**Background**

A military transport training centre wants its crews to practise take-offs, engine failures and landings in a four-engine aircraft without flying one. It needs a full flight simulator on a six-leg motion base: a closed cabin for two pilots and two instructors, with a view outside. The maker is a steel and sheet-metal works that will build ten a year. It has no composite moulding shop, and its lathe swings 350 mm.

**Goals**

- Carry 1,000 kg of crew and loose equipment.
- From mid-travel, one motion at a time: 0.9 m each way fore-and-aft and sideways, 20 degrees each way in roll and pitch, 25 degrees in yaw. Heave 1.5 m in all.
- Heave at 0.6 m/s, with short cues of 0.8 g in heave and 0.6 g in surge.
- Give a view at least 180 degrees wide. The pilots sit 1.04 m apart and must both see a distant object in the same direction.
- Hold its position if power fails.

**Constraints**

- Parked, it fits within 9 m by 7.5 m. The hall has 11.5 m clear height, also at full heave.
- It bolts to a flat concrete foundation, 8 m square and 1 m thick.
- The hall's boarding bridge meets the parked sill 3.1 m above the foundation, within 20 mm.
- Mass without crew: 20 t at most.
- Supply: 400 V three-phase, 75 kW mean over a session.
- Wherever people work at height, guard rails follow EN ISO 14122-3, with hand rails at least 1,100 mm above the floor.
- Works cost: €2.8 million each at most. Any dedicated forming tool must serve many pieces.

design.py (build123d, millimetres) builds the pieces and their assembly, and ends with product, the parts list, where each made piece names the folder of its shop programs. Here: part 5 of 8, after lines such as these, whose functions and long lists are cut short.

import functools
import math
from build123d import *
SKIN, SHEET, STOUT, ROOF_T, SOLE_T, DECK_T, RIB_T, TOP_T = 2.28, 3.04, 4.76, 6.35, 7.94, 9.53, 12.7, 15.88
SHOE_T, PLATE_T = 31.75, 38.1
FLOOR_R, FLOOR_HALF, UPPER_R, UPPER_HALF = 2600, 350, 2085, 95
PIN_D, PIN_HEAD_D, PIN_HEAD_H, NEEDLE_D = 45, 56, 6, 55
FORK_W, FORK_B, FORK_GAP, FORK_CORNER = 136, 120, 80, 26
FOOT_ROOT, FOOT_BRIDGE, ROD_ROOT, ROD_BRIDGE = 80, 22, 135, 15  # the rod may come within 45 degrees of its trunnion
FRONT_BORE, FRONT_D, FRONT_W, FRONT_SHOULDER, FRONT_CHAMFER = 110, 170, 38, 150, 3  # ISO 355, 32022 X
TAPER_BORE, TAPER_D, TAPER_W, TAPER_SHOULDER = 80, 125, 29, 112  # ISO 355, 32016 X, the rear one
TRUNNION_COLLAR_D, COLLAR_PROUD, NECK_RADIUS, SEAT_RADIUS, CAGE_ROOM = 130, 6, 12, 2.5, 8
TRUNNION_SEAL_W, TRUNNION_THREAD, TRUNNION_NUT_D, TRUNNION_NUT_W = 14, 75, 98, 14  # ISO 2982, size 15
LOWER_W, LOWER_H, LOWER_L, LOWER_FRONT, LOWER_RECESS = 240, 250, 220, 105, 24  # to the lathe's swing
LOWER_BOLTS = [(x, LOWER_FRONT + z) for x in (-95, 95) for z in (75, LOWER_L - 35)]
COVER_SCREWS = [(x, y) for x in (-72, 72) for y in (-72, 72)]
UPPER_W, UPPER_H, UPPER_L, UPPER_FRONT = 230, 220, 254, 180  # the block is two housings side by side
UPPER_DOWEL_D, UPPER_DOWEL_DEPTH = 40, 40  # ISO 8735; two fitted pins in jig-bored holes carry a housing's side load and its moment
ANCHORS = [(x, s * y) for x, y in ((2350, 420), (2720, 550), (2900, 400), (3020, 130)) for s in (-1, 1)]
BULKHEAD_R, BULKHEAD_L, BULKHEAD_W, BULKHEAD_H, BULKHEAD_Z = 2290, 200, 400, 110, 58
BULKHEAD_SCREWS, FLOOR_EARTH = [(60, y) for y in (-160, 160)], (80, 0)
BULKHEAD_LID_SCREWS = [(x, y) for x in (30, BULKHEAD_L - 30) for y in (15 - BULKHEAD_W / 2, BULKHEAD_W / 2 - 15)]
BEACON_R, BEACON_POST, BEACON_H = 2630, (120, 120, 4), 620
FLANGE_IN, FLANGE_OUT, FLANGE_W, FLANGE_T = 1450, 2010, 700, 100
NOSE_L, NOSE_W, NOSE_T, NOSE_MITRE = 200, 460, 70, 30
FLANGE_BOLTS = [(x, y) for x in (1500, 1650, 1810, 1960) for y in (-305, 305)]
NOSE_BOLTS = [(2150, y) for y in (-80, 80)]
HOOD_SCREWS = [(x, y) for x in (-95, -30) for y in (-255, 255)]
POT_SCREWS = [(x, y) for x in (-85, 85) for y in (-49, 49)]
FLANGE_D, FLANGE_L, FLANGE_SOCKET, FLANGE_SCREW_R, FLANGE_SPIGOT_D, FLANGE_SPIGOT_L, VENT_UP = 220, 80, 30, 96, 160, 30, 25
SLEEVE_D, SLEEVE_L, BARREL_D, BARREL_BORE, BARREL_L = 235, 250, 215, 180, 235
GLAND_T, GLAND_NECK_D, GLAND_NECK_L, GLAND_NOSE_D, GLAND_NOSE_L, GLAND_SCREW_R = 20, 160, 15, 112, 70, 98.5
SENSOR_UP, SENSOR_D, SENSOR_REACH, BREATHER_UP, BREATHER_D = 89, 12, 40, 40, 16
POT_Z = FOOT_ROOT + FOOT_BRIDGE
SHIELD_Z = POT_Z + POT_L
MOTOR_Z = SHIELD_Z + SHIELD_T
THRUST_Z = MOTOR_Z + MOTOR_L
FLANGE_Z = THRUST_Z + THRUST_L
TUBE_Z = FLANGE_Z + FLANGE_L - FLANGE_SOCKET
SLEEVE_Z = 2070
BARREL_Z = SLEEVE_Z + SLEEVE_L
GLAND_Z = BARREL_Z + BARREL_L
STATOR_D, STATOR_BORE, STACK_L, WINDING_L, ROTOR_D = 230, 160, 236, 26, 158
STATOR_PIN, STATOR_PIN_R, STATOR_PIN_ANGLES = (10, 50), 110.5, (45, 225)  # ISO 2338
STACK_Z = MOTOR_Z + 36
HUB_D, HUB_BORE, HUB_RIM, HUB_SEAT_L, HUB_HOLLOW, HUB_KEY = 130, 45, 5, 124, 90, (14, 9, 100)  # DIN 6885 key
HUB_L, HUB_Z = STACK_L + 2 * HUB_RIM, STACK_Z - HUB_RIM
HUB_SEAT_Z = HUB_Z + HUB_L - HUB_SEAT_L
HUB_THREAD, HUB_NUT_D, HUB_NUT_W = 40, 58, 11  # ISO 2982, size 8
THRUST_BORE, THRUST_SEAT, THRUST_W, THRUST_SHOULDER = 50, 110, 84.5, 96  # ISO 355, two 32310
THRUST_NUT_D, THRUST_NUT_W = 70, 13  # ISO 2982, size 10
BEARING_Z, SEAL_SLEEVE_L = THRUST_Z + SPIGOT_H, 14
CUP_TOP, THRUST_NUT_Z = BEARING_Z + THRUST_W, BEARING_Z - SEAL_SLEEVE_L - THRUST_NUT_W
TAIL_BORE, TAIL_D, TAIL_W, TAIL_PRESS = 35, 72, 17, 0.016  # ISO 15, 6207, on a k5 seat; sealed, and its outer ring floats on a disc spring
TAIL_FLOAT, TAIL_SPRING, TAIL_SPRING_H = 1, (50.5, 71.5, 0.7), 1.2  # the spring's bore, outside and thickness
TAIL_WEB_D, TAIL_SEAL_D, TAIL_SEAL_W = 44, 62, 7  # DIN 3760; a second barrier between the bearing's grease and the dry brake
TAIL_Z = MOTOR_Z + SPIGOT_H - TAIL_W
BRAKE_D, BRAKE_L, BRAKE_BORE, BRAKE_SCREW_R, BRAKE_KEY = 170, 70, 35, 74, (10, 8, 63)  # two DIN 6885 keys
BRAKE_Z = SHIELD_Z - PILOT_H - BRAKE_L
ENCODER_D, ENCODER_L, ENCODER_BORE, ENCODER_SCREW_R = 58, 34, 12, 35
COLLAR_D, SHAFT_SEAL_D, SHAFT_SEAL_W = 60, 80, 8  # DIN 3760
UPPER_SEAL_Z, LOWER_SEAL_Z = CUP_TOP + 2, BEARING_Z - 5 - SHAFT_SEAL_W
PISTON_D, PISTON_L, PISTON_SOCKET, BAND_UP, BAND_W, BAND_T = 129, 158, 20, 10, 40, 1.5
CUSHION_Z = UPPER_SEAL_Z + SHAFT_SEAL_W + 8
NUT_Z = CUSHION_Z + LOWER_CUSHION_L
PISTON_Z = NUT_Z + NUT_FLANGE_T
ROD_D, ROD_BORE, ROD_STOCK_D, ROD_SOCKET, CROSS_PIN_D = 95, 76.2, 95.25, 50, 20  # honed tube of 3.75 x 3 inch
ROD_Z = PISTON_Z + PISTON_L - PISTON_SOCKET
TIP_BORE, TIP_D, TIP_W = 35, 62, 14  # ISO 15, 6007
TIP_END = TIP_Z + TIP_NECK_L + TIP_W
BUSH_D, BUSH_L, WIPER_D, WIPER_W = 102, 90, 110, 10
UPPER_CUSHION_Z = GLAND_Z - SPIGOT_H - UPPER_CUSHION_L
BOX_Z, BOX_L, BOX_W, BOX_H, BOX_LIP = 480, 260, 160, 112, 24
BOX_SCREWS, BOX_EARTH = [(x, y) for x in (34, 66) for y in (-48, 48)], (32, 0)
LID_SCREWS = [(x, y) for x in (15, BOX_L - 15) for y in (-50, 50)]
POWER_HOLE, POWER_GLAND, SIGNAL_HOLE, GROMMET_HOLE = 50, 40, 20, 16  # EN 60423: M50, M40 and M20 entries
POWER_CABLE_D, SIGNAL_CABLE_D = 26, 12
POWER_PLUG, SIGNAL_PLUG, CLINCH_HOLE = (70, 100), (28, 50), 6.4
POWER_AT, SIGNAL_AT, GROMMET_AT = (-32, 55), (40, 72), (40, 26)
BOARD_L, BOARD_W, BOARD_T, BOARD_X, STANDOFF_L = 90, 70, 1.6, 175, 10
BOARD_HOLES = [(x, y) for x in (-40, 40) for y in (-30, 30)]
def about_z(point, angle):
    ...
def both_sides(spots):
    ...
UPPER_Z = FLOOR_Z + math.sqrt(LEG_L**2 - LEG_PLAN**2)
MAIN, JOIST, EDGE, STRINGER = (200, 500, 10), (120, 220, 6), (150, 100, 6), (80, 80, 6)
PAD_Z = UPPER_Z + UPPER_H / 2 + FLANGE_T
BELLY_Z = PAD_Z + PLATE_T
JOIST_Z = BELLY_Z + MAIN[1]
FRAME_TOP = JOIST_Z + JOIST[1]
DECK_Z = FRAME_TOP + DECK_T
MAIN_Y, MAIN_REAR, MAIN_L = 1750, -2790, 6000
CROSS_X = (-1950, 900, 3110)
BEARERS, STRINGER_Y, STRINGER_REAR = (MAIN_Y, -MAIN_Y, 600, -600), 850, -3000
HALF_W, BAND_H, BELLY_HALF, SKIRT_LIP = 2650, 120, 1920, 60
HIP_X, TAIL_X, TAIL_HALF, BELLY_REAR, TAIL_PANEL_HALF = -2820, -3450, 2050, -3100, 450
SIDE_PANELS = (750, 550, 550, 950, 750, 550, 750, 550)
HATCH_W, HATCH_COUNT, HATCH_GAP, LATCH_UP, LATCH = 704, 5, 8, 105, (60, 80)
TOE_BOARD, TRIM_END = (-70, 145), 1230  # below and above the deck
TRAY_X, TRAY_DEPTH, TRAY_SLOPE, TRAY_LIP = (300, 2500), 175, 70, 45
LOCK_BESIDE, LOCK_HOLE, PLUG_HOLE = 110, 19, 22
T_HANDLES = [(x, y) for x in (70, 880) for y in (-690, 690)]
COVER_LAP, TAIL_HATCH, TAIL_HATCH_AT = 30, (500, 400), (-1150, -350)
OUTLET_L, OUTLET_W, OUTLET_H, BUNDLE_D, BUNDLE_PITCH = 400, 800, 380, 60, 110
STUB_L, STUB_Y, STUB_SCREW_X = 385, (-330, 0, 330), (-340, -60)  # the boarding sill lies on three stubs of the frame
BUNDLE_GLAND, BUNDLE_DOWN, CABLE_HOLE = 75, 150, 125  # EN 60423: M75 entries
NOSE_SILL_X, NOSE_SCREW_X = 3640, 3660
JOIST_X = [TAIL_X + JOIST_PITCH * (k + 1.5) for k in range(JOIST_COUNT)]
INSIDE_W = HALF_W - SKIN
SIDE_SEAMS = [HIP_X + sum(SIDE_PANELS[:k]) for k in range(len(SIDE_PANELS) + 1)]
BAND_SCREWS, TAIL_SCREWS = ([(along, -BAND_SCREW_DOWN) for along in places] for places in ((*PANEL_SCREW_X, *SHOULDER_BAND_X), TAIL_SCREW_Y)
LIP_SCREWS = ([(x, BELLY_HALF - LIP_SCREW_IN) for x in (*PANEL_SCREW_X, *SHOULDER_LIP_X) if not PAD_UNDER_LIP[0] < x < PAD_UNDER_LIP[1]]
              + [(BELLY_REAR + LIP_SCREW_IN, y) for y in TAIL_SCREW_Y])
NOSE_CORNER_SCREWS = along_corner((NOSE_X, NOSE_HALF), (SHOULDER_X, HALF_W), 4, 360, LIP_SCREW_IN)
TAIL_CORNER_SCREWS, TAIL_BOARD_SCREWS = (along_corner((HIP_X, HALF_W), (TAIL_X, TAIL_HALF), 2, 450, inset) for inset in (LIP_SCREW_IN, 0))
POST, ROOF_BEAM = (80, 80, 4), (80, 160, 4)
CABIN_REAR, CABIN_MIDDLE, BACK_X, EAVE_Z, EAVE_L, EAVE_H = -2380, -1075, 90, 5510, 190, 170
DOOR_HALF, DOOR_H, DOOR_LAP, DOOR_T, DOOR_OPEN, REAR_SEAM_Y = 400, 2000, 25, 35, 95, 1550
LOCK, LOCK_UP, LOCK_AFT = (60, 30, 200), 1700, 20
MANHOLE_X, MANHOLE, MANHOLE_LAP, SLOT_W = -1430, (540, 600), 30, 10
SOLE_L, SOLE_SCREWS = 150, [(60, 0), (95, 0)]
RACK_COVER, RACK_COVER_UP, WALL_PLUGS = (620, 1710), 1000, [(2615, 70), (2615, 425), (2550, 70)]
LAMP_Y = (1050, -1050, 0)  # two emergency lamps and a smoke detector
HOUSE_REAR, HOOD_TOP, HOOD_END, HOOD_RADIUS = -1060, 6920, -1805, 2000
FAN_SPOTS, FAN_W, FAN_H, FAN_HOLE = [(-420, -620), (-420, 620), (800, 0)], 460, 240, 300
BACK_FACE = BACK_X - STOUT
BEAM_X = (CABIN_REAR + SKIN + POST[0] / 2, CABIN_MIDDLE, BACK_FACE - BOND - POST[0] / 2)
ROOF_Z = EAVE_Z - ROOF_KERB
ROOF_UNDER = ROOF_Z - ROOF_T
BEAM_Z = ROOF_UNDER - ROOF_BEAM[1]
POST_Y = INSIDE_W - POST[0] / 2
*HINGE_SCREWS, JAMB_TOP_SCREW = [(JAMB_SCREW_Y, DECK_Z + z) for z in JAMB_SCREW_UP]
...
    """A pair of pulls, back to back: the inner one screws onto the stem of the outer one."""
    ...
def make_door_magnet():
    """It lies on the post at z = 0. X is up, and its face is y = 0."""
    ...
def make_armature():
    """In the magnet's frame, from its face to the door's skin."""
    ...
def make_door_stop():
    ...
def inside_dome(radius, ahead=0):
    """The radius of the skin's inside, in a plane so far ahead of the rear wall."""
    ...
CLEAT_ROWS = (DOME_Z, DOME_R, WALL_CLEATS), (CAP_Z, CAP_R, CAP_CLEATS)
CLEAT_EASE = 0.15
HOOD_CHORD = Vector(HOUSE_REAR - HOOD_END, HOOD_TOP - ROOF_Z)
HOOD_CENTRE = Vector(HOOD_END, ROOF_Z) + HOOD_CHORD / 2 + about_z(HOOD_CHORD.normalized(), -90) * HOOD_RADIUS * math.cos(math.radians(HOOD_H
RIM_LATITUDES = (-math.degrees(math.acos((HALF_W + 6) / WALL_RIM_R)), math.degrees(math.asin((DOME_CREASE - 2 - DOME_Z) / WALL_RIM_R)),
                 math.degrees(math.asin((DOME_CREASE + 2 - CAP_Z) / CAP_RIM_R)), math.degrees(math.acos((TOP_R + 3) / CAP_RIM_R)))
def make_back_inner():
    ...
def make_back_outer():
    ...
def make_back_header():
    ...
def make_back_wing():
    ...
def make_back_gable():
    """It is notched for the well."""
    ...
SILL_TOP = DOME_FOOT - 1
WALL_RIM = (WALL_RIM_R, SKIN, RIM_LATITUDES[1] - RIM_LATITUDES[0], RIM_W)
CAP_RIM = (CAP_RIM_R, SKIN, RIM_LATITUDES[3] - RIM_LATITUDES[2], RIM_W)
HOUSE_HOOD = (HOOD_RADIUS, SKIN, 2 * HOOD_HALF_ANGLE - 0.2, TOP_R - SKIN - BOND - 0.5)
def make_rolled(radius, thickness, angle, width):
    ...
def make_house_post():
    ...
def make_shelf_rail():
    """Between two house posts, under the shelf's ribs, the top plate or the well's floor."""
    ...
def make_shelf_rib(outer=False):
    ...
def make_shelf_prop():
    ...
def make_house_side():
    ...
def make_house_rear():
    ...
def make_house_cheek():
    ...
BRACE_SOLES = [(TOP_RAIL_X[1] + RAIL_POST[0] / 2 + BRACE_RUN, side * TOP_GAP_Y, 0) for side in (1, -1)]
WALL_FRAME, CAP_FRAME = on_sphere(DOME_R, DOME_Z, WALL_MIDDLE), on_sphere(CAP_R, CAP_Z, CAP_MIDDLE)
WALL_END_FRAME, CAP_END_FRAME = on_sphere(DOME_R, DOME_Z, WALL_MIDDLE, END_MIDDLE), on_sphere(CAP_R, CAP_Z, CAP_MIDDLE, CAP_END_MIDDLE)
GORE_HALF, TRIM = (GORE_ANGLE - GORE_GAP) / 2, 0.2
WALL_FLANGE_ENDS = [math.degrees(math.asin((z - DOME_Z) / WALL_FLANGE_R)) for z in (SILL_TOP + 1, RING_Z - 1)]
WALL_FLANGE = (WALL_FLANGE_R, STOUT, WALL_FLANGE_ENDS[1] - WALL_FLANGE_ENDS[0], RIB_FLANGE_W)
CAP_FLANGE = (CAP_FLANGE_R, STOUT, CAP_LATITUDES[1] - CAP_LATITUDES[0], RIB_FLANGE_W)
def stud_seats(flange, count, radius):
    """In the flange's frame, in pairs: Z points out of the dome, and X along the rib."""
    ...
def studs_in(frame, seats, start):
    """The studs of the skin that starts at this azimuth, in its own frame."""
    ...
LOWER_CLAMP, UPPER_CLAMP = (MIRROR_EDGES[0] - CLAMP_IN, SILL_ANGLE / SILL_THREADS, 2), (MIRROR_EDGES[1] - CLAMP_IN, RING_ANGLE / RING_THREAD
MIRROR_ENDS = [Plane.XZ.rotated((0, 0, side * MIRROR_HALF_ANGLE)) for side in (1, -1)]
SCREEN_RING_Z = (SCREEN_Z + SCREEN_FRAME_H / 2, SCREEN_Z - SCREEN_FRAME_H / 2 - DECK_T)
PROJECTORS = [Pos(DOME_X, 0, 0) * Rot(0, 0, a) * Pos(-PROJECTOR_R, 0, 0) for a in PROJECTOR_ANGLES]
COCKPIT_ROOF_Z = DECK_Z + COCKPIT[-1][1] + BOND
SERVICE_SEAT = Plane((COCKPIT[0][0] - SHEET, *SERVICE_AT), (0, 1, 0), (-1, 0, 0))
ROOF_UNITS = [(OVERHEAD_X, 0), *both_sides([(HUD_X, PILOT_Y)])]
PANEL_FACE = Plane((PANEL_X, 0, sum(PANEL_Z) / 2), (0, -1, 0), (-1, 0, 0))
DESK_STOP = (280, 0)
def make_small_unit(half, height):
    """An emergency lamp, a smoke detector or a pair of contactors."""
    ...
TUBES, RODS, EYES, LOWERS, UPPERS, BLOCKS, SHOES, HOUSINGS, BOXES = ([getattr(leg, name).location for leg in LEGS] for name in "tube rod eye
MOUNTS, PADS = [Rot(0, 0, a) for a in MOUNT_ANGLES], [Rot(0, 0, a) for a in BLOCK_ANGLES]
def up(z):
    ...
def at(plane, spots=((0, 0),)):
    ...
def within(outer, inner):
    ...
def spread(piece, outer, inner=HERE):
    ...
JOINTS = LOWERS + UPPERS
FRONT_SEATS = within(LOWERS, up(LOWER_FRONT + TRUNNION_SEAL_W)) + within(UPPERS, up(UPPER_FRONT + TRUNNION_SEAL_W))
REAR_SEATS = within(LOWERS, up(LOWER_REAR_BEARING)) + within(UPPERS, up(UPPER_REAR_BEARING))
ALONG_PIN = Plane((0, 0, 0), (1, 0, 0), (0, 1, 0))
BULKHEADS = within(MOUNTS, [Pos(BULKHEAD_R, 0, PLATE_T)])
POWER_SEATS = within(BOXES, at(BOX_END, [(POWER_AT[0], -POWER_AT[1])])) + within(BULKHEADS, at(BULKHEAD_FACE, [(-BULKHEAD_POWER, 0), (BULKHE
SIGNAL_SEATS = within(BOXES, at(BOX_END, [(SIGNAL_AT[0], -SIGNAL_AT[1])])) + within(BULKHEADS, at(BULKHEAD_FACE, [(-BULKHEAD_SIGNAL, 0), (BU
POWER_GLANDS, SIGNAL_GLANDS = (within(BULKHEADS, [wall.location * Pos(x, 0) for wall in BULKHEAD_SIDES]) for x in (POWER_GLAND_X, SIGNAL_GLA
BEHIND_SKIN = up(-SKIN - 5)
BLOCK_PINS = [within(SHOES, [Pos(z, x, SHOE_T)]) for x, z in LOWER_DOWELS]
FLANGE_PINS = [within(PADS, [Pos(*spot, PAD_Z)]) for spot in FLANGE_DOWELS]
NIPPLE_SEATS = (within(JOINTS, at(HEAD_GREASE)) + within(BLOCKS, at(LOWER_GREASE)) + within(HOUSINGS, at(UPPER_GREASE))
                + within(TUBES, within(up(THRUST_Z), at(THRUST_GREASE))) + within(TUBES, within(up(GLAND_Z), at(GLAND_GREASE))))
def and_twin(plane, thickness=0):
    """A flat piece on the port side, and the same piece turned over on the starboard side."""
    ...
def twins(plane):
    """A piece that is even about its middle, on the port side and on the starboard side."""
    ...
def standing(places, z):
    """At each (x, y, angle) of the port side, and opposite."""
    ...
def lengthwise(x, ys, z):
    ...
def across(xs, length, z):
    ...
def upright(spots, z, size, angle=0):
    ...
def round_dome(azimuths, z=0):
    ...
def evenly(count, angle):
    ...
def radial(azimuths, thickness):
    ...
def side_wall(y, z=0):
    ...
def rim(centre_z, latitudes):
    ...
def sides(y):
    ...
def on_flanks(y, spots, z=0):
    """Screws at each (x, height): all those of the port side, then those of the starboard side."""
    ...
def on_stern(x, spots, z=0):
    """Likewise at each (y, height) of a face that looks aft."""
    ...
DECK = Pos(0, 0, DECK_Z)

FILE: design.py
PANEL_WIDTHS = dict(zip(sorted(set(SIDE_PANELS)), ("Narrow panel", "Middle panel", "Wide panel")))
SIDE_PLACES = {width: [Pos(x + width / 2, 0, DECK_Z) * Rot(0, 0, turn) for turn in (0, 180) for x, w in zip(SIDE_SEAMS[1:], SIDE_PANELS[1:]) if w == width] for width in PANEL_WIDTHS}
HATCHES = lengthwise(0, HATCH_Y, DECK_Z)
BOARD_SCREW_SEATS = on_flanks(HALF_W + STOUT, [spot for spot in BAND_SCREWS if spot[0] < TRIM_END], DECK_Z) + on_stern(TAIL_X - STOUT, TAIL_SCREWS[1:], DECK_Z)
SKIRT_SCREW_SEATS = (on_flanks(HALF_W, [spot for spot in BAND_SCREWS if spot[0] > TRIM_END], DECK_Z) + on_stern(TAIL_X, TAIL_SCREWS[:1], DECK_Z)
                     + at(over(DECK_Z + LIP_TOP), both_sides(NOSE_CORNER_SCREWS)))
CORNER_LIP_SEATS, CORNER_BAND_SEATS = at(over(FRAME_TOP), both_sides(TAIL_CORNER_SCREWS)), [place for seat in TAIL_BOARD_SEATS for place in twins(Plane(DECK * seat.location))]
OUTWARD_SEAM_POSTS, OUTWARD_SIDE_POSTS, OUTWARD_CORNER_POSTS = ([upright([spot], POST_Z, POST, angle)[0] for spot, angle in zip(spots, angles)]
                                                                for spots, angles in ((SIDE_SEAM_POSTS, (-90, 90)), (SIDE_POSTS, (-90, 90)), (CORNER_POSTS, (0, 90))))
HINGE_SCREW_SEATS = on_stern(CABIN_REAR - HINGE_LEAF, HINGE_SCREWS)[len(HINGE_SCREWS):]
REAR_WALL_SEATS = on_stern(CABIN_REAR, HINGE_SCREWS)[:len(HINGE_SCREWS)] + on_stern(CABIN_REAR, REAR_WALL_SCREWS)
REAR_WALL, BACK_WALL = Plane.YZ.offset(CABIN_REAR), Plane.YZ.offset(BACK_FACE)
ROOF_PANEL_Y = evenly(4, ROOF_PANEL_W)
DOOR = Plane((CABIN_REAR - DOOR_T, 0, HINGE_AT.Z), (0, -1, 0), (-1, 0, 0))
LOCK_SEAT = Plane((CABIN_REAR - LOCK_AFT, DOOR_HALF, DECK_Z + LOCK_UP), (0, 0, 1), (0, -1, 0))
GRILLES = lengthwise(MANHOLE_X, ROOF_PANEL_Y[1:3], ROOF_UNDER - SHEET)
BUNDLE_SEATS = within([DECK], at(TAIL_FACE, BUNDLE_SPOTS))
DOOR_STOP_AT = Vector(HINGE_AT.X, HINGE_AT.Y, DECK_Z) + about_z((HINGE_D / 2 - 25, 700, 0), DOOR_OPEN)
HOOD_MIDDLE = about_z(HOOD_CHORD.normalized(), 90)
HOOD = Plane((HOOD_CENTRE.X, 0.5, HOOD_CENTRE.Y), (HOOD_MIDDLE.X, 0, HOOD_MIDDLE.Y), (0, 1, 0))
CHAMBER_ENDS, END_CLAMPS = (and_twin(Plane(Pos(DOME_X, 0, 0) * MIRROR_ENDS[0].offset(ahead).location), thickness) for ahead, thickness in ((-SOLE_T, SOLE_T), (FILM_T, ROOF_T)))
LOWER_CLAMPS, UPPER_CLAMPS = (within(round_dome(evenly(CLAMP_COUNT, pitch * count)), at(face.offset(FILM_T))) for (_, pitch, count), face in ((LOWER_CLAMP, over(SILL_TOP)), (UPPER_CLAMP, under(RING_Z))))
TIE_SEATS = at(Plane.YZ.offset(BACK_X), [(y, TIE_Z) for y in sides(STILE_Y)])
STILE_SEATS = at(over(SCREEN_RING_Z[0] - RIB_T), both_sides([(STILE_X, STILE_Y)]))
WALL_FLANGES, CAP_FLANGES = (within(radial(RIB_AZIMUTHS, RIB_FLANGE_W), [Pos(0, z) * Rot(0, 0, sum(ends) / 2)]) for z, ends in ((DOME_Z, WALL_FLANGE_ENDS), (CAP_Z, CAP_LATITUDES)))
STUD_ROWS = (WALL_FLANGES, WALL_FLANGE, WALL_STUDS, DOME_R), (CAP_FLANGES, CAP_FLANGE, CAP_STUDS, CAP_R)
WALL_STUD_SEATS, CAP_STUD_SEATS = (within(places, stud_seats(flange, count, math.sqrt(r**2 - STUD_ACROSS**2))) for places, flange, count, r in STUD_ROWS)
WALL_GORE_STUDS, WALL_END_STUDS = studs_in(WALL_FRAME, WALL_STUD_SEATS, -GORE_HALF), studs_in(WALL_END_FRAME, WALL_STUD_SEATS, RIB_AZIMUTHS[-1])
CAP_GORE_STUDS, CAP_END_STUDS = studs_in(CAP_FRAME, CAP_STUD_SEATS, -GORE_HALF), studs_in(CAP_END_FRAME, CAP_STUD_SEATS, RIB_AZIMUTHS[-1])
STUD_NUT_SEATS = [seat for places, flange, count, _ in STUD_ROWS for seat in within(places, stud_seats(flange, count, flange[0] - STOUT))]
PROJECTOR_SEATS = [Pos(0, 0, SHELF_Z + 2 * DECK_T) * place for place in PROJECTORS]
FANS = at(over(WELL_Z), FAN_SPOTS)
SHELF_RAILS = across(HOUSE_POST_X, SHELF_RAIL_L, SHELF_RAIL_Z) + across(HOUSE_POST_X[:1], SHELF_RAIL_L, DOME_TOP - ROOF_BEAM[1]) + across(HOUSE_POST_X[1:], SHELF_RAIL_L, WELL_UNDER - ROOF_BEAM[1])
WINDSCREENS, COCKPIT_FRONTS, COCKPIT_SIDES = (standing([(COCKPIT_X, PILOT_Y, azimuth)], DECK_Z) for azimuth in COCKPIT_SCREWS)
COCKPIT_SEAMS = standing([(COCKPIT_X, PILOT_Y, azimuth) for azimuth in (22.5, 67.5)], DECK_Z)
TRAYS = [Pos(sum(TRAY_X) / 2, 0, BELLY_Z) * Rot(0, 0, turn) for turn in (0, 180)]
SOLES = standing(CABIN_SOLES, DECK_Z) + standing(BRACE_SOLES[:1], TOP_Z) + standing(FORMER_SOLES, DECK_Z)
COLLAR_FEET = round_dome(evenly(SILL_COUNT, COLLAR_FOOT_ANGLE), DECK_Z)
WALL_CLEAT_SEATS, CAP_CLEAT_SEATS = ([Pos(BACK_X, 0, z) * Rot(side * (angle - 90), 0, 0) * Pos(0, 0, inside_dome(radius) - CLEAT_EASE) for side in (1, -1) for angle in angles] for z, radius, angles in CLEAT_ROWS)
LAMP_SEATS = [Plane((BEAM_X[1], y, BEAM_Z), (0, 1, 0), (0, 0, -1)).location for y in LAMP_Y]
SERVICE_SEATS, TAIL_HATCHES = twins(Plane(COCKPIT_SIDES[0] * SERVICE_SEAT.location)), twins(Plane(DECK * TAIL_HATCH_SEAT.location))
RACK_COVERS = [seat for y in RACK_Y for seat in twins(Plane((CABIN_REAR, y, DECK_Z + RACK_COVER_UP), (0, -1, 0), (-1, 0, 0)))]
COVER_FIXINGS = [(seat * Pos(spot), wall) for seats, size, wall in ((SERVICE_SEATS, SERVICE_COVER, SHEET), (TAIL_HATCHES, TAIL_HATCH, SKIN), (RACK_COVERS, RACK_COVER, SKIN))
                 for seat in seats for spot in cover_screws(size)]
ROOF_UNIT_SEATS = [Plane((x, y, COCKPIT_ROOF_Z), (1, 0, 0), (0, 0, -1)).location for x, y in ROOF_UNITS]
DISPLAYS = within([DECK], at(PANEL_FACE, [(y, 0) for y in DISPLAY_Y]))
DESKS = lengthwise(DESK_X, sides(DESK_Y), DECK_Z)
CONSOLE_SEATS = [Pos(QUADRANT_X, 0, DECK_Z + PEDESTAL_H), *within(DESKS, up(DESK[2]))]
LEVERS = lengthwise(QUADRANT_X, LEVER_Y, DECK_Z + PEDESTAL_H + LEVER_UP)
PEDESTAL_ENDS, DESK_ENDS = (within(places, [Rot(0, 0, turn) * Plane.YZ.offset(size[0] / 2 - END_INSET - SHEET).location for turn in (0, 180)])
                            for places, size in (([Pos(PEDESTAL_MIDDLE, 0, DECK_Z)], PEDESTAL_BENCH), (DESKS, DESK_BENCH)))
STOP_SEATS = [Pos(STOP_X, 0, DECK_Z + PEDESTAL_H), *within(DESKS, [Pos(*DESK_STOP, DESK[2])])]

SEAT_PLACES, RACK_PLACES, PUMPS = (at(over(DECK_Z), both_sides(spots)) for spots in (SEATS, RACKS, [PUMP_AT]))
FRONT_BAY = Plane((CROSS_X[2] + MAIN[0] / 2, 0, BELLY_Z + CHASSIS_UP), (0, 1, 0), (1, 0, 0))
CHASSIS_SEATS = [FRONT_BAY.location * Pos(y, 0) * Rot(0, 0, 90) for y in CHASSIS_Y]
CONTACTOR_SEATS = [FRONT_BAY.location * Pos(y, 0) * Rot(0, 0, 90) for y in sides(CONTACTOR_Y)]
COLUMN_Z = FRAME_TOP - STRINGER[1] - BIG_LOADER[0] / 2
WHEEL_X, WHEEL_Z = COLUMN_X - COLUMN[0] / 2 - SMALL_LOADER[1] - OUTPUT_H, COLUMN_Z + COLUMN_L - 2 * COLUMN_TAIL
PEDAL_Z = DECK_Z + PEDAL_LOADER[1] + OUTPUT_H
PITCH_CASES = [Plane((COLUMN_X, s * (PILOT_Y + COLUMN[1] / 2), COLUMN_Z), (s, 0, 0), (0, -s, 0)).location for s in (1, -1)]
PITCH_OUTPUTS = within(PITCH_CASES, [Rot(0, 0, 90)])
COLUMNS = [Plane((COLUMN_X, y + COLUMN[1] / 2, COLUMN_Z - COLUMN_TAIL), (0, 0, 1), (0, -1, 0)).location for y in sides(PILOT_Y)]
WHEELS = [Plane((WHEEL_X, y, WHEEL_Z), (0, 0, 1), (-1, 0, 0)).location for y in sides(PILOT_Y)]
PEDALS = lengthwise(PEDAL_X, sides(PILOT_Y), PEDAL_Z)
RAIL_POSTS = {
    "Roof corner post": (ROOF_RAIL, upright(both_sides([(ROOF_RAIL_X, RAIL_Y)]), ROOF_Z, RAIL_POST)),
    "Roof post": (ROOF_RAIL, upright(both_sides([(x, RAIL_Y) for x in ROOF_POST_X]), ROOF_Z, RAIL_POST) + upright([(ROOF_RAIL_X, y) for y in ROOF_POST_Y], ROOF_Z, RAIL_POST, 90)),
    "Top end post": (TOP_RAIL, upright(both_sides([(TOP_RAIL_X[0], TOP_RAIL_Y), (TOP_RAIL_X[1], TOP_GAP_Y)]), TOP_Z, RAIL_POST)),
    "Top post": (TOP_RAIL, upright(both_sides([(x, TOP_RAIL_Y) for x in TOP_POST_X]), TOP_Z, RAIL_POST) + upright([(TOP_RAIL_X[0], y) for y in TOP_POST_Y], TOP_Z, RAIL_POST, 90)),
    "Gate post": (WALK_RAIL, upright([(WALK_RAIL_X, GATE_Y)], DECK_Z, RAIL_POST, -90) + upright([(WALK_RAIL_X, -GATE_Y)], DECK_Z, RAIL_POST, 180)),
    "Walkway post": (WALK_RAIL, upright(both_sides([(WALK_POST_X, RAIL_Y)]), DECK_Z, RAIL_POST) + upright(both_sides([(WALK_RAIL_X, y) for y in WALK_POST_Y]), DECK_Z, RAIL_POST, 90))}
POST_TOPS = [place * facing((run[0], 0, RAIL_POST[1] / 2), (1, 0, 0)).location for run, places in RAIL_POSTS.values() for place in places]
BRACE_AT = [Plane((x, y, TOP_Z + SOLE_T), (1, 0, 1), (-1, 0, 1)).location for x, y, _ in BRACE_SOLES]
TOP_BASES, WALK_BASES = standing(TOP_FEET, TOP_Z), standing(WALK_FEET, DECK_Z)


if __name__ == "__main__":
    taper_inner, taper_outer = bearing_rings(TAPER_BORE, TAPER_D, TAPER_W)
    front_inner, front_outer = bearing_rings(FRONT_BORE, FRONT_D, FRONT_W, FRONT_CHAMFER)
    tip_inner, tip_outer = bearing_rings(TIP_BORE, TIP_D, TIP_W)
    thrust_inner, thrust_outer = bearing_rings(THRUST_BORE, THRUST_SEAT, THRUST_W)
    tail_inner, tail_outer = floating_bearing_rings(TAIL_BORE, TAIL_D, TAIL_W)
    barrel_side = facing((BARREL_D / 2, 0, BARREL_Z), (1, 0, 0))
    assembly = Compound(children=[
        *spread(make_floor_plate(), MOUNTS, [Pos(FLOOR_R, 0, 0)]),  # Floor plate
        *spread(make_anchor(), MOUNTS, at(over(PLATE_T), ANCHORS)),  # Anchor bolt
        *spread(make_block_shoe(), SHOES),  # Block shoe
        *spread(make_locating_pin(), BLOCK_PINS[0]),  # Block dowel
        *spread(make_lower_block(), BLOCKS),  # Lower block
        *spread(make_hex_bolt(20, 280), SHOES, at(over(SHOE_T + LOWER_H), [(z, x) for x, z in LOWER_BOLTS])),  # Block bolt
        *spread(make_block_cover(), BLOCKS, up(LOWER_FRONT + LOWER_L)),  # Block cover
        *spread(make_button_screw(8, 20), BLOCKS, at(over(LOWER_FRONT + LOWER_L + STOUT), COVER_SCREWS)),  # Cover screw
        *spread(make_bulkhead(), BULKHEADS),  # Bulkhead
        *spread(make_button_screw(8, 16), BULKHEADS, at(over(SKIN), BULKHEAD_SCREWS)),  # Bulkhead screw
        *spread(make_bulkhead_lid(), BULKHEADS, up(BULKHEAD_H - SKIN)),  # Bulkhead lid
        *spread(make_cable_gland(POWER_GLAND, POWER_CABLE_D, 36), POWER_GLANDS),  # Power gland
        *spread(make_panel_nut(POWER_GLAND), POWER_GLANDS, BEHIND_SKIN),  # Power gland nut
        *spread(make_cable_gland(SIGNAL_HOLE, SIGNAL_CABLE_D, 24), SIGNAL_GLANDS),  # Signal gland
        *spread(make_button_screw(8, 10), within(BULKHEADS, [Pos(FLOOR_EARTH)]) + at(over(DECK_Z), both_sides([DECK_EARTH]))),  # Earth screw
        Plane((BEACON_R + BEACON_POST[1] / 2, 0, PLATE_T), (0, 0, 1), (-1, 0, 0)).location * make_beacon_post(),  # Beacon post-1
        Pos(BEACON_R, 0, PLATE_T + BEACON_H) * make_beacon_cap(),  # Beacon cap-1
        Pos(BEACON_R, 0, PLATE_T + BEACON_H + DECK_T) * make_beacon(),  # Beacon-1
        *spread(make_lower_trunnion(), LOWERS),  # Lower trunnion
        *spread(make_upper_trunnion(), UPPERS),  # Upper trunnion
        *spread(front_inner, FRONT_SEATS),  # Front cone
        *spread(front_outer, FRONT_SEATS),  # Front cup
        *spread(taper_inner, REAR_SEATS),  # Rear cone
        *spread(taper_outer, REAR_SEATS),  # Rear cup
        *spread(make_ring(TRUNNION_COLLAR_D, FRONT_D, TRUNNION_SEAL_W - 2), FRONT_SEATS, up(1 - TRUNNION_SEAL_W)),  # Trunnion seal
        *spread(make_lock_nut(TRUNNION_THREAD, TRUNNION_NUT_D, TRUNNION_NUT_W), REAR_SEATS, up(TAPER_W)),  # Trunnion nut
        *spread(make_end_cap(), UPPERS, up(UPPER_FRONT + UPPER_L)),  # End cap
        *spread(make_grease_nipple(), NIPPLE_SEATS),  # Grease nipple
        *spread(make_ring(PIN_D + 0.02, NEEDLE_D, FORK_GAP - 0.2), JOINTS, at(ALONG_PIN.offset(0.1 - FORK_GAP / 2))),  # Needle bearing
        *spread(make_joint_pin(), JOINTS, at(ALONG_PIN.offset(-FORK_W / 2))),  # Joint pin
        *spread(make_turned(PIN_CAP), JOINTS, at(ALONG_PIN.offset(FORK_W / 2))),  # Pin cap
        *spread(make_hex_bolt(12, 25), JOINTS, at(ALONG_PIN.offset(FORK_W / 2 + PIN_HEAD_H))),  # Pin bolt
        *spread(make_foot_fork(), TUBES),  # Foot fork
        *spread(make_foot_pot(), TUBES, up(POT_Z)),  # Foot pot
        *spread(make_cap_screw(12, 140), TUBES, at(under(POT_Z), POT_SCREWS)),  # Foot screw
        *spread(make_tail_shield(), TUBES, up(SHIELD_Z)),  # Tail shield
        *spread(make_cap_screw(12, 55), TUBES, at(under(SHIELD_Z), SHIELD_SCREWS)),  # Shield screw
        *spread(tail_inner, TUBES, up(TAIL_Z)),  # Tail bearing inner
        *spread(tail_outer, TUBES, up(TAIL_Z)),  # Tail bearing outer
        *spread(make_tail_spring(), TUBES, up(TAIL_Z - TAIL_FLOAT)),  # Tail spring
        *spread(make_ring(TAIL_BORE, TAIL_SEAL_D, TAIL_SEAL_W), TUBES, up(SHIELD_Z)),  # Tail seal
        *spread(make_brake_body(), TUBES, up(BRAKE_Z)),  # Brake
        *spread(make_brake_disc(), TUBES, up(BRAKE_Z)),  # Brake disc
        *spread(make_key(*BRAKE_KEY), TUBES, BRAKE_KEYS),  # Brake key
        *spread(make_cap_screw(8, 80), TUBES, at(under(BRAKE_Z), BRAKE_SCREWS)),  # Brake screw
        *spread(make_encoder_body(), TUBES, up(BRAKE_Z)),  # Encoder
        *spread(make_ring(ENCODER_BORE, 24, 24), TUBES, up(BRAKE_Z - 26)),  # Encoder hub
        *spread(make_cap_screw(3, 10), TUBES, at(under(BRAKE_Z - 3), ENCODER_SCREWS)),  # Encoder screw
        *spread(make_motor_housing(), TUBES, up(MOTOR_Z)),  # Motor housing
        *spread(make_stator(), TUBES, up(STACK_Z)),  # Stator
        *spread(make_dowel(*STATOR_PIN), TUBES, [plane.offset(-STATOR_PIN[1]).location for plane in STATOR_PINS]),  # Stator pin
        *spread(make_ring(HUB_D, ROTOR_D, STACK_L), TUBES, up(STACK_Z)),  # Rotor
        *spread(make_rotor_hub(), TUBES, up(HUB_Z)),  # Rotor hub
        *spread(make_key(*HUB_KEY), TUBES, [Pos(HUB_KEY_AT)]),  # Rotor key
        *spread(make_lock_nut(HUB_THREAD, HUB_NUT_D, HUB_NUT_W), TUBES, up(HUB_SEAT_Z - HUB_NUT_W)),  # Rotor nut
        *spread(make_thrust_housing(), TUBES, up(THRUST_Z)),  # Thrust housing
        *spread(make_cap_screw(12, 160), TUBES, at(over(FLANGE_Z), TIE_SCREWS)),  # Tie screw
        *spread(thrust_inner, TUBES, up(BEARING_Z)),  # Thrust cones
        *spread(thrust_outer, TUBES, up(BEARING_Z)),  # Thrust cups
        *spread(make_lock_nut(THRUST_BORE, THRUST_NUT_D, THRUST_NUT_W), TUBES, up(THRUST_NUT_Z)),  # Thrust nut
        *spread(make_turned(SEAL_SLEEVE), TUBES, up(BEARING_Z - SEAL_SLEEVE_L)),  # Seal sleeve
        *spread(make_tube_flange(), TUBES, up(FLANGE_Z)),  # Tube flange
        *spread(make_cap_screw(12, 100), TUBES, at(over(FLANGE_Z + FLANGE_L), FLANGE_SCREWS)),  # Flange screw
        *spread(make_ring(COLLAR_D, SHAFT_SEAL_D, SHAFT_SEAL_W), TUBES, up(UPPER_SEAL_Z) + up(LOWER_SEAL_Z)),  # Shaft seal
        *spread(make_lower_cushion(), TUBES, up(CUSHION_Z)),  # Lower cushion
        *spread(make_tube(), TUBES, up(TUBE_Z)),  # Tube
        *spread(make_threaded_plug(SENSOR_D, 18, 30, 9), TUBES, within(up(TUBE_Z), at(PARK_SWITCH_SEAT))),  # Park switch
        *spread(make_threaded_plug(BREATHER_D, 22, 5, 8), TUBES, within(up(TUBE_Z), at(GREASE_PLUG_SEAT))),  # Grease plug
        *spread(make_head_sleeve(), TUBES, up(SLEEVE_Z)),  # Head sleeve
        *spread(make_cushion_barrel(), TUBES, up(BARREL_Z)),  # Cushion barrel
        *spread(make_threaded_plug(SENSOR_D, 24, 36, SENSOR_REACH), TUBES, at(barrel_side, [(SENSOR_UP, 0)])),  # Limit switch
        *spread(make_threaded_plug(BREATHER_D, 22, 10, 12), TUBES, at(barrel_side, [(BREATHER_UP, 0)]) + within(up(FLANGE_Z), at(FLANGE_VENT))),  # Breather
        *spread(make_upper_cushion(), TUBES, up(UPPER_CUSHION_Z)),  # Upper cushion
        *spread(make_gland(), TUBES, up(GLAND_Z)),  # Gland
        *spread(make_cap_screw(8, 35), TUBES, at(over(GLAND_Z + GLAND_T), GLAND_SCREWS)),  # Gland screw
        *spread(make_guide_bush(), TUBES, up(GLAND_Z - GLAND_NOSE_L)),  # Guide bush
        *spread(make_ring(ROD_D, WIPER_D, WIPER_W), TUBES, up(GLAND_Z + GLAND_TOP - WIPER_W)),  # Wiper
        *spread(make_ball_screw(), TUBES),  # Ball screw
        *spread(make_tip_bush(), TUBES, up(TIP_BUSH_Z)),  # Tip bush
        *spread(tip_inner, TUBES, up(TIP_END - TIP_W)),  # Tip bearing inner
        *spread(tip_outer, TUBES, up(TIP_END - TIP_W)),  # Tip bearing outer
        *spread(make_turned(TIP_CAP), TUBES, up(TIP_END)),  # Tip cap
        *spread(make_hex_bolt(12, 25), TUBES, up(TIP_END + PIN_HEAD_H)),  # Tip bolt
        *spread(make_ball_nut(), TUBES, up(NUT_Z)),  # Ball nut
        *spread(make_cap_screw(6, 25), TUBES, at(under(NUT_Z + 7), NUT_SCREWS)),  # Nut screw
        *spread(make_piston(), TUBES, up(PISTON_Z)),  # Piston
        *spread(make_ring(BAND_SEAT, BAND_SEAT + 2 * BAND_T, BAND_W), TUBES, up(PISTON_Z + BAND_UP)),  # Guide band
        *spread(make_rod(), RODS, up(ROD_Z)),  # Rod
        *spread(make_rod_fork(), EYES),  # Rod fork
        *spread(make_threaded_plug(BREATHER_D, 22, 10, 12), EYES, at(under(ROD_ROOT))),  # Rod breather
        *spread(make_dowel(CROSS_PIN_D, FORK_B), EYES, at(facing((-FORK_B / 2, 0, ROD_FORK_L - ROD_SOCKET / 2), (1, 0, 0)))),  # Cross pin
        *spread(make_terminal_tray(), BOXES),  # Terminal tray
        *spread(make_button_screw(6, 12), BOXES, at(over(SKIN), BOX_SCREWS)),  # Tray screw
        *spread(make_button_screw(6, 12), BOXES, at(over(SKIN), [BOX_EARTH])),  # Motor earth screw
        *spread(make_clinch_nut(), within(BOXES, at(under(BOX_H - 2 * SKIN), LID_SCREWS)) + within(BULKHEADS, at(under(BULKHEAD_H - 2 * SKIN), BULKHEAD_LID_SCREWS))),  # Lid nut
        *spread(make_terminal_cover(), BOXES),  # Terminal cover
        *spread(make_button_screw(5, 8), within(BOXES, at(over(BOX_H), LID_SCREWS)) + within(BULKHEADS, at(over(BULKHEAD_H), BULKHEAD_LID_SCREWS))),  # Lid screw
        *spread(make_ring(3, 4.2, STANDOFF_L), BOXES, at(over(0), [(BOARD_X + x, y) for x, y in BOARD_HOLES])),  # Standoff
        *spread(make_board(), BOXES, [Pos(BOARD_X, 0, STANDOFF_L)]),  # Leg board
        *spread(make_cap_screw(3, 8), BOXES, at(over(STANDOFF_L + BOARD_T), [(BOARD_X + x, y) for x, y in BOARD_HOLES])),  # Board screw
        *spread(make_connector(POWER_HOLE, *POWER_PLUG), POWER_SEATS),  # Power connector
        *spread(make_panel_nut(POWER_HOLE), POWER_SEATS, BEHIND_SKIN),  # Power nut
        *spread(make_connector(SIGNAL_HOLE, *SIGNAL_PLUG), SIGNAL_SEATS),  # Signal connector
        *spread(make_panel_nut(SIGNAL_HOLE), SIGNAL_SEATS + SIGNAL_GLANDS, BEHIND_SKIN),  # Signal nut
        *spread(make_grommet(GROMMET_HOLE, 11, SKIN), within(BOXES, at(facing((0, *GROMMET_AT), (-1, 0, 0))) + at(facing((BOX_L, 0, GROMMET_AT[1]), (1, 0, 0)))) + within(BULKHEADS[:1], at(BULKHEAD_BACK))),  # Grommet
        *spread(make_grommet(GROMMET_HOLE, 0, SKIN), BULKHEADS[1:], at(BULKHEAD_BACK)),  # Blind grommet
        *spread(make_upper_housing(), HOUSINGS),  # Upper housing
        *spread(make_cap_screw(16, 250), PADS, at(under(UPPER_Z - UPPER_H / 2), HOUSING_BOLTS)),  # Housing bolt
        *spread(make_dowel(UPPER_DOWEL_D, 2 * UPPER_DOWEL_DEPTH), PADS, at(over(PAD_Z - FLANGE_T - UPPER_DOWEL_DEPTH), HOUSING_DOWELS)),  # Housing dowel
        *spread(make_block_flange(), PADS, up(PAD_Z - FLANGE_T)),  # Block flange
        *spread(make_block_nose(), PADS, [Pos(FLANGE_OUT, 0, PAD_Z - NOSE_T)]),  # Block nose
        *spread(make_locating_pin(), FLANGE_PINS[0]),  # Flange dowel
        *spread(make_locating_pin(True), BLOCK_PINS[1] + FLANGE_PINS[1]),  # Diamond pin
        *spread(make_hex_bolt(20, 130), PADS, at(under(PAD_Z - FLANGE_T), FLANGE_BOLTS)),  # Flange bolt
        *spread(make_hex_bolt(20, 100), PADS, at(under(PAD_Z - NOSE_T), NOSE_BOLTS)),  # Nose bolt
        *spread(make_nut_hood(), PADS, [Pos(HOOD_R, 0, PAD_Z - FLANGE_T)]),  # Nut hood
        *spread(make_button_screw(8, 16), PADS, at(under(PAD_Z - FLANGE_T - SHEET), [(HOOD_R + x, y) for x, y in HOOD_SCREWS])),  # Hood screw
        *spread(make_main_beam(), lengthwise(MAIN_REAR, sides(MAIN_Y), BELLY_Z)),  # Main beam
        *spread(make_cross_beam(), across(CROSS_X[:2], CROSS_L, BELLY_Z)),  # Cross beam
        *spread(make_front_cross_beam(), across(CROSS_X[2:], CROSS_L, BELLY_Z)),  # Front cross beam
        Pos(SPINE_X[0], 0, BELLY_Z) * make_spine(),  # Spine-1
        *spread(make_stringer(0), lengthwise(STRINGER_X[0][0], sides(STRINGER_Y), BELLY_Z)),  # Rear stringer
        *spread(make_stringer(1), lengthwise(STRINGER_X[1][0], sides(STRINGER_Y), BELLY_Z)),  # Middle stringer
        *spread(make_stringer(2), lengthwise(STRINGER_X[2][0], sides(STRINGER_Y), BELLY_Z)),  # Front stringer
        *spread(make_outrigger(), lengthwise(OUTRIGGER_X[0], sides(STRINGER_Y), BELLY_Z + SKIN)),  # Outrigger
        *spread(make_nose_sill(), across([NOSE_SILL_X], NOSE_SILL_L, BELLY_Z + SKIN)),  # Nose sill
        *spread(make_pad(), PADS, up(PAD_Z)),  # Pad
        *spread(make_joist(), across(JOIST_X, JOIST_L, JOIST_Z)),  # Joist
        *spread(make_rear_bearer(), lengthwise(REAR_BEAM_X + EDGE[0] / 2, BEARERS, JOIST_Z)),  # Rear bearer
        *spread(make_front_bearer(), lengthwise(JOIST_X[-1] + JOIST[0] / 2, BEARERS, JOIST_Z)),  # Front bearer
        *spread(make_edge_beam(), and_twin(Plane((EDGE_X[0], INSIDE_W - EDGE[0] / 2, FRAME_TOP - EDGE[1])), EDGE[1])),  # Edge beam
        *spread(make_end_beam(), across((REAR_BEAM_X, FRONT_BEAM_X), END_BEAM_L, FRAME_TOP - EDGE[1])),  # End beam
        *spread(make_noggin(), [Pos(x + JOIST[0] / 2, 0, FRAME_TOP - STRINGER[1]) for x in JOIST_X[:-1]]),  # Noggin
        Pos(REAR_BEAM_X + EDGE[0] / 2, 0, FRAME_TOP - STRINGER[1]) * make_rear_noggin(),  # Rear noggin-1
        *spread(make_loader_bearer(), lengthwise(LOADER_BAY, [side * (LOADER_Y + y) for side in (1, -1) for _, y in LOADER_FEET[:2]], FRAME_TOP - STRINGER[1])),  # Loader bearer
        *spread(make_sill_stub(), lengthwise(STUB_X, STUB_Y, DECK_Z - STOUT - STRINGER[1])),  # Sill stub
        *spread(make_belly_side(0), and_twin(over(BELLY_Z - SKIN), SKIN)),  # Rear belly sheet
        *spread(make_belly_side(1), and_twin(over(BELLY_Z - SKIN), SKIN)),  # Middle belly sheet
        *spread(make_belly_side(2), and_twin(over(BELLY_Z - SKIN), SKIN)),  # Front belly sheet
        Pos(0, 0, BELLY_Z - SKIN) * make_belly_middle(0),  # Hose sheet-1
        Pos(0, 0, BELLY_Z - SKIN) * make_belly_middle(1),  # Pad sheet-1
        Pos(0, 0, BELLY_Z - SKIN) * make_belly_middle(2),  # Keel sheet-1
        Pos(0, 0, BELLY_Z - SKIN) * make_belly_middle(4),  # Nose sheet-1
        *spread(make_belly_tray(), TRAYS),  # Belly tray
        *spread(make_t_handle(), TRAYS, at(under(-TRAY_DEPTH), T_HANDLES)),  # Tray handle
        *spread(make_button_screw(6, 12), TRAYS, at(over(SKIN - TRAY_DEPTH), T_HANDLES)),  # Handle screw

        *spread(make_button_screw(6, 10), at(under(BELLY_Z - SKIN), both_sides(SIDE_SCREWS + MIDDLE_SCREWS))),  # Belly screw
        *spread(make_button_screw(6, 12), at(under(BELLY_Z - SKIN), NOSE_SCREWS)),  # Sill screw
        *spread(make_deck_plate(0), and_twin(over(FRAME_TOP), DECK_T)),  # Walkway plate
        *spread(make_deck_plate(1), and_twin(over(FRAME_TOP), DECK_T)),  # Cabin plate
        *spread(make_deck_plate(2), and_twin(over(FRAME_TOP), DECK_T)),  # Passage plate
        *spread(make_deck_plate(3), and_twin(over(FRAME_TOP), DECK_T)),  # Cockpit plate
        *spread(make_deck_plate(4), and_twin(over(FRAME_TOP), DECK_T)),  # Dome plate
        *spread(make_deck_plate(5), and_twin(over(FRAME_TOP), DECK_T)),  # Nose plate
        *spread(make_button_screw(6, 16), at(over(DECK_Z), both_sides(DECK_SCREWS))),  # Deck screw
        *spread(make_grommet(CABLE_HOLE, CABLE_HOLE - 10, DECK_T), at(over(DECK_Z), both_sides(CABLE_HOLES[1:]))),  # Deck grommet
        *spread(make_grommet(GROMMET_HOLE, 11, DECK_T), at(over(DECK_Z), both_sides([GATE_CABLE_AT]))),  # Walkway grommet
        *spread(make_side_panel(550), SIDE_PLACES[550]),  # Narrow panel
        *spread(make_side_panel(750), SIDE_PLACES[750]),  # Middle panel
        *spread(make_side_panel(950), SIDE_PLACES[950]),  # Wide panel
        DECK * make_shoulder_panel(),  # Port shoulder-1
        DECK * mirrored(make_shoulder_panel()),  # Starboard shoulder-1
        DECK * make_hip_panel(),  # Port hip-1
        DECK * mirrored(make_hip_panel()),  # Starboard hip-1
        DECK * make_nose_corner(),  # Port nose corner-1
        DECK * mirrored(make_nose_corner()),  # Starboard nose corner-1
        DECK * make_tail_corner(),  # Port tail corner-1
        DECK * mirrored(make_tail_corner()),  # Starboard tail corner-1
        DECK * make_tail_panel(),  # Port tail panel-1
        DECK * mirrored(make_tail_panel()),  # Starboard tail panel-1
        DECK * make_tail_middle(),  # Tail middle-1
        *spread(make_cable_gland(BUNDLE_GLAND, BUNDLE_D, 50), BUNDLE_SEATS),  # Bundle gland
        *spread(make_panel_nut(BUNDLE_GLAND), BUNDLE_SEATS, BEHIND_SKIN),  # Gland nut
        *spread(make_front_hatch(), HATCHES),  # Front hatch
        *spread(make_latch(), within(HATCHES, at(HATCH_FACE, [(0, LATCH_UP)])) + within(TAIL_HATCHES, at(over(SKIN), [TAIL_LATCH_AT]))),  # Latch
        *spread(make_push_in(LOCK_HOLE, SKIN, LOCK_HOLE + 3), HATCHES, at(HATCH_FACE, [(LOCK_BESIDE, LATCH_UP)])),  # Hatch lock
        *spread(make_tail_hatch(), TAIL_HATCHES),  # Tail hatch
        *spread(make_rack_cover(), RACK_COVERS),  # Rack cover
        *spread(make_cover(SERVICE_COVER), SERVICE_SEATS),  # Service cover
        *spread(make_button_screw(5, 8), [seat * Pos(0, 0, SKIN) for seat, _ in COVER_FIXINGS]),  # Panel screw
        *spread(make_clinch_nut(), [seat * under(-wall).location for seat, wall in COVER_FIXINGS]),  # Panel nut
        *spread(make_button_screw(6, 10), HATCHES, at(over(LIP_TOP), HATCH_SCREWS)),  # Hatch screw
        Pos(TAIL_X, 0, DECK_Z) * make_outlet_box(),  # Outlet box-1
        *spread(make_button_screw(6, 12), [Pos(TAIL_X, 0, DECK_Z)], at(over(0), OUTLET_SCREWS)),  # Outlet screw
        *spread(make_toe_board(), and_twin(side_wall(HALF_W + STOUT, DECK_Z), STOUT)),  # Toe board
        *spread(make_trim_strip(), and_twin(side_wall(HALF_W + STOUT, DECK_Z), STOUT)),  # Trim strip
        *spread(make_fascia(), and_twin(side_wall(HALF_W + SKIN), SKIN)),  # Fascia
        DECK * make_tail_board(),  # Port tail board-1
        DECK * mirrored(make_tail_board()),  # Starboard tail board-1
        *spread(make_button_screw(6, 16), BOARD_SCREW_SEATS),  # Toe board screw
        *spread(make_button_screw(6, 10), SKIRT_SCREW_SEATS),  # Skirt screw
        *spread(make_clinch_nut(), at(over(BELLY_Z + SKIN), both_sides(LIP_SCREWS))),  # Lip nut
        *spread(make_button_screw(5, 8), at(under(BELLY_Z - SKIN), both_sides(LIP_SCREWS))),  # Lip screw
        *spread(make_clinch_nut(), CORNER_LIP_SEATS + CORNER_BAND_SEATS, at(under(-SKIN))),  # Corner nut
        *spread(make_button_screw(5, 16), CORNER_LIP_SEATS, up(DECK_T)),  # Corner screw
        *spread(make_button_screw(5, 10), CORNER_BAND_SEATS, up(STOUT)),  # Tail board screw
        *spread(make_cabin_post(), upright(PASSAGE_POSTS + BACK_POSTS, POST_Z, POST)),  # Cabin post
        *spread(make_seam_post(), upright(REAR_SEAM_POSTS, POST_Z, POST) + OUTWARD_SEAM_POSTS),  # Seam post
        *spread(make_corner_post(), OUTWARD_CORNER_POSTS),  # Corner post
        *spread(make_side_post(), OUTWARD_SIDE_POSTS),  # Side post
        *spread(make_hinge_post(), upright(JAMBS[1:], POST_Z, POST)),  # Hinge post
        *spread(make_lock_post(), upright(JAMBS[:1], POST_Z, POST, -90)),  # Lock post
        *spread(make_post_sole(), SOLES),  # Post sole
        *spread(make_button_screw(8, 16), SOLES, at(over(SOLE_T), SOLE_SCREWS)),  # Sole screw
        *spread(make_roof_beam(), across(BEAM_X, 2 * INSIDE_W, BEAM_Z)),  # Roof beam
        *spread(make_eave_beam(0), and_twin(Plane((BEAM_X[0] + ROOF_BEAM[0] / 2, POST_Y, ROOF_UNDER - POST[1])), POST[1])),  # Rear eave beam
        *spread(make_eave_beam(1), and_twin(Plane((BEAM_X[1] + ROOF_BEAM[0] / 2, POST_Y, ROOF_UNDER - POST[1])), POST[1])),  # Front eave beam
        *spread(make_side_wall_rear(), and_twin(side_wall(HALF_W), SKIN)),  # Rear side wall
        *spread(make_side_wall_front(), and_twin(side_wall(HALF_W), SKIN)),  # Front side wall
        *spread(make_rear_wall(0), and_twin(REAR_WALL, SKIN)),  # Inner rear wall
        *spread(make_rear_wall(1), and_twin(REAR_WALL, SKIN)),  # Outer rear wall
        *spread(make_button_screw(5, 8), on_flanks(HALF_W, SIDE_WALL_SCREWS)),  # Side wall screw
        *spread(make_button_screw(5, 10), on_flanks(HALF_W + SKIN, FASCIA_SCREWS)),  # Fascia screw
        *spread(make_button_screw(5, 8), REAR_WALL_SEATS),  # Rear wall screw
        REAR_WALL.location * make_lintel(),  # Lintel-1
        *spread(make_roof_panel(), lengthwise(0, ROOF_PANEL_Y[::3], ROOF_Z)),  # Outer roof panel
        *spread(make_roof_panel(True), lengthwise(0, ROOF_PANEL_Y[1:3], ROOF_Z)),  # Inner roof panel
        *spread(make_grommet(CABLE_HOLE, CABLE_HOLE - 10, ROOF_T), lengthwise(ROOF_HOLE[0], ROOF_PANEL_Y[1:3], ROOF_Z)),  # Roof grommet
        *spread(make_ceiling_grille(), GRILLES),  # Ceiling grille
        *spread(make_button_screw(5, 10), GRILLES, at(under(0), MANHOLE_SCREWS)),  # Grille screw
        *spread(make_small_unit(75, 70), LAMP_SEATS[:2]),  # Emergency lamp
        *spread(make_small_unit(55, 50), LAMP_SEATS[2:]),  # Smoke detector
        *spread(make_button_screw(6, 12), LAMP_SEATS, at(over(FOOT_T), PAIR)),  # Lamp screw
        DOOR.location * make_door(),  # Door-1
        Pos(HINGE_AT) * make_jamb_leaf(),  # Hinge post leaf-1
        Pos(HINGE_AT) * make_hinge_door_leaf(DOOR_H),  # Hinge door leaf-1
        *spread(make_button_screw(5, 12), HINGE_SCREW_SEATS),  # Hinge screw
        *spread(make_rivet(), at(DOOR.offset(HINGE_LEAF), rivet_spots(DOOR_W, DOOR_H))),  # Door rivet
        DOOR.location * Pos(-HANDLE_AT[0], HANDLE_AT[1]) * make_door_handle(),  # Door handle-1
        DOOR.location * Pos(-HANDLE_AT[0], HANDLE_AT[1]) * under(-SKIN).location * make_door_handle(True),  # Door pull-1
        LOCK_SEAT.location * make_door_magnet(),  # Door magnet-1
        *spread(make_cap_screw(4, 30), at(LOCK_SEAT.offset(LOCK[1] - 4), [(z, -x) for z, x in LOCK_SCREWS])),  # Magnet screw
        LOCK_SEAT.location * make_armature(),  # Armature-1
        *spread(make_button_screw(6, 12), at(DOOR, ARMATURE_HOLES)),  # Armature screw
        Pos(DOOR_STOP_AT) * make_door_stop(),  # Door stop-1
        *spread(make_back_inner(), and_twin(BACK_WALL, STOUT)),  # Inner back wall
        *spread(make_back_outer(), and_twin(BACK_WALL, STOUT)),  # Outer back wall
        BACK_WALL.location * make_back_header(),  # Back header-1
        *spread(make_back_wing(), and_twin(BACK_WALL, STOUT)),  # Back wing
        *spread(make_back_gable(), and_twin(BACK_WALL, STOUT)),  # Back gable
        *spread(make_push_in(PLUG_HOLE, STOUT, PLUG_HOLE + 6), at(BACK_WALL.offset(STOUT), [(side * y, DECK_Z + z) for side in (1, -1) for y, z in WALL_PLUGS])),  # Wall plug
        *spread(make_rolled(*WALL_RIM), rim(DOME_Z, RIM_LATITUDES[:2])),  # Wall rim
        *spread(make_rolled(*CAP_RIM), rim(CAP_Z, RIM_LATITUDES[2:])),  # Cap rim
        *spread(make_house_post(), upright(both_sides([(x, HOUSE_POST_Y) for x in HOUSE_POST_X]), ROOF_Z, POST)),  # House post
        *spread(make_shelf_rail(), SHELF_RAILS),  # Shelf rail
        *spread(make_shelf_prop(), upright(both_sides([(HOUSE_POST_X[1], SHELF_RIB_Y)]), ROOF_Z, POST)),  # Shelf prop
        Pos(RIB_REAR, 0, SHELF_RIB_Z) * make_shelf_rib(),  # Middle shelf rib-1
        *spread(make_shelf_rib(True), lengthwise(RIB_REAR, sides(SHELF_RIB_Y), SHELF_RIB_Z)),  # Outer shelf rib
        *spread(make_house_side(), and_twin(side_wall(TOP_R), SKIN)),  # House side
        Plane.YZ.offset(HOUSE_REAR).location * make_house_rear(),  # House rear-1
        *spread(make_house_cheek(), and_twin(side_wall(TOP_R), SKIN)),  # House cheek
        *spread(make_rolled(*HOUSE_HOOD), and_twin(HOOD, HOUSE_HOOD[3])),  # House hood
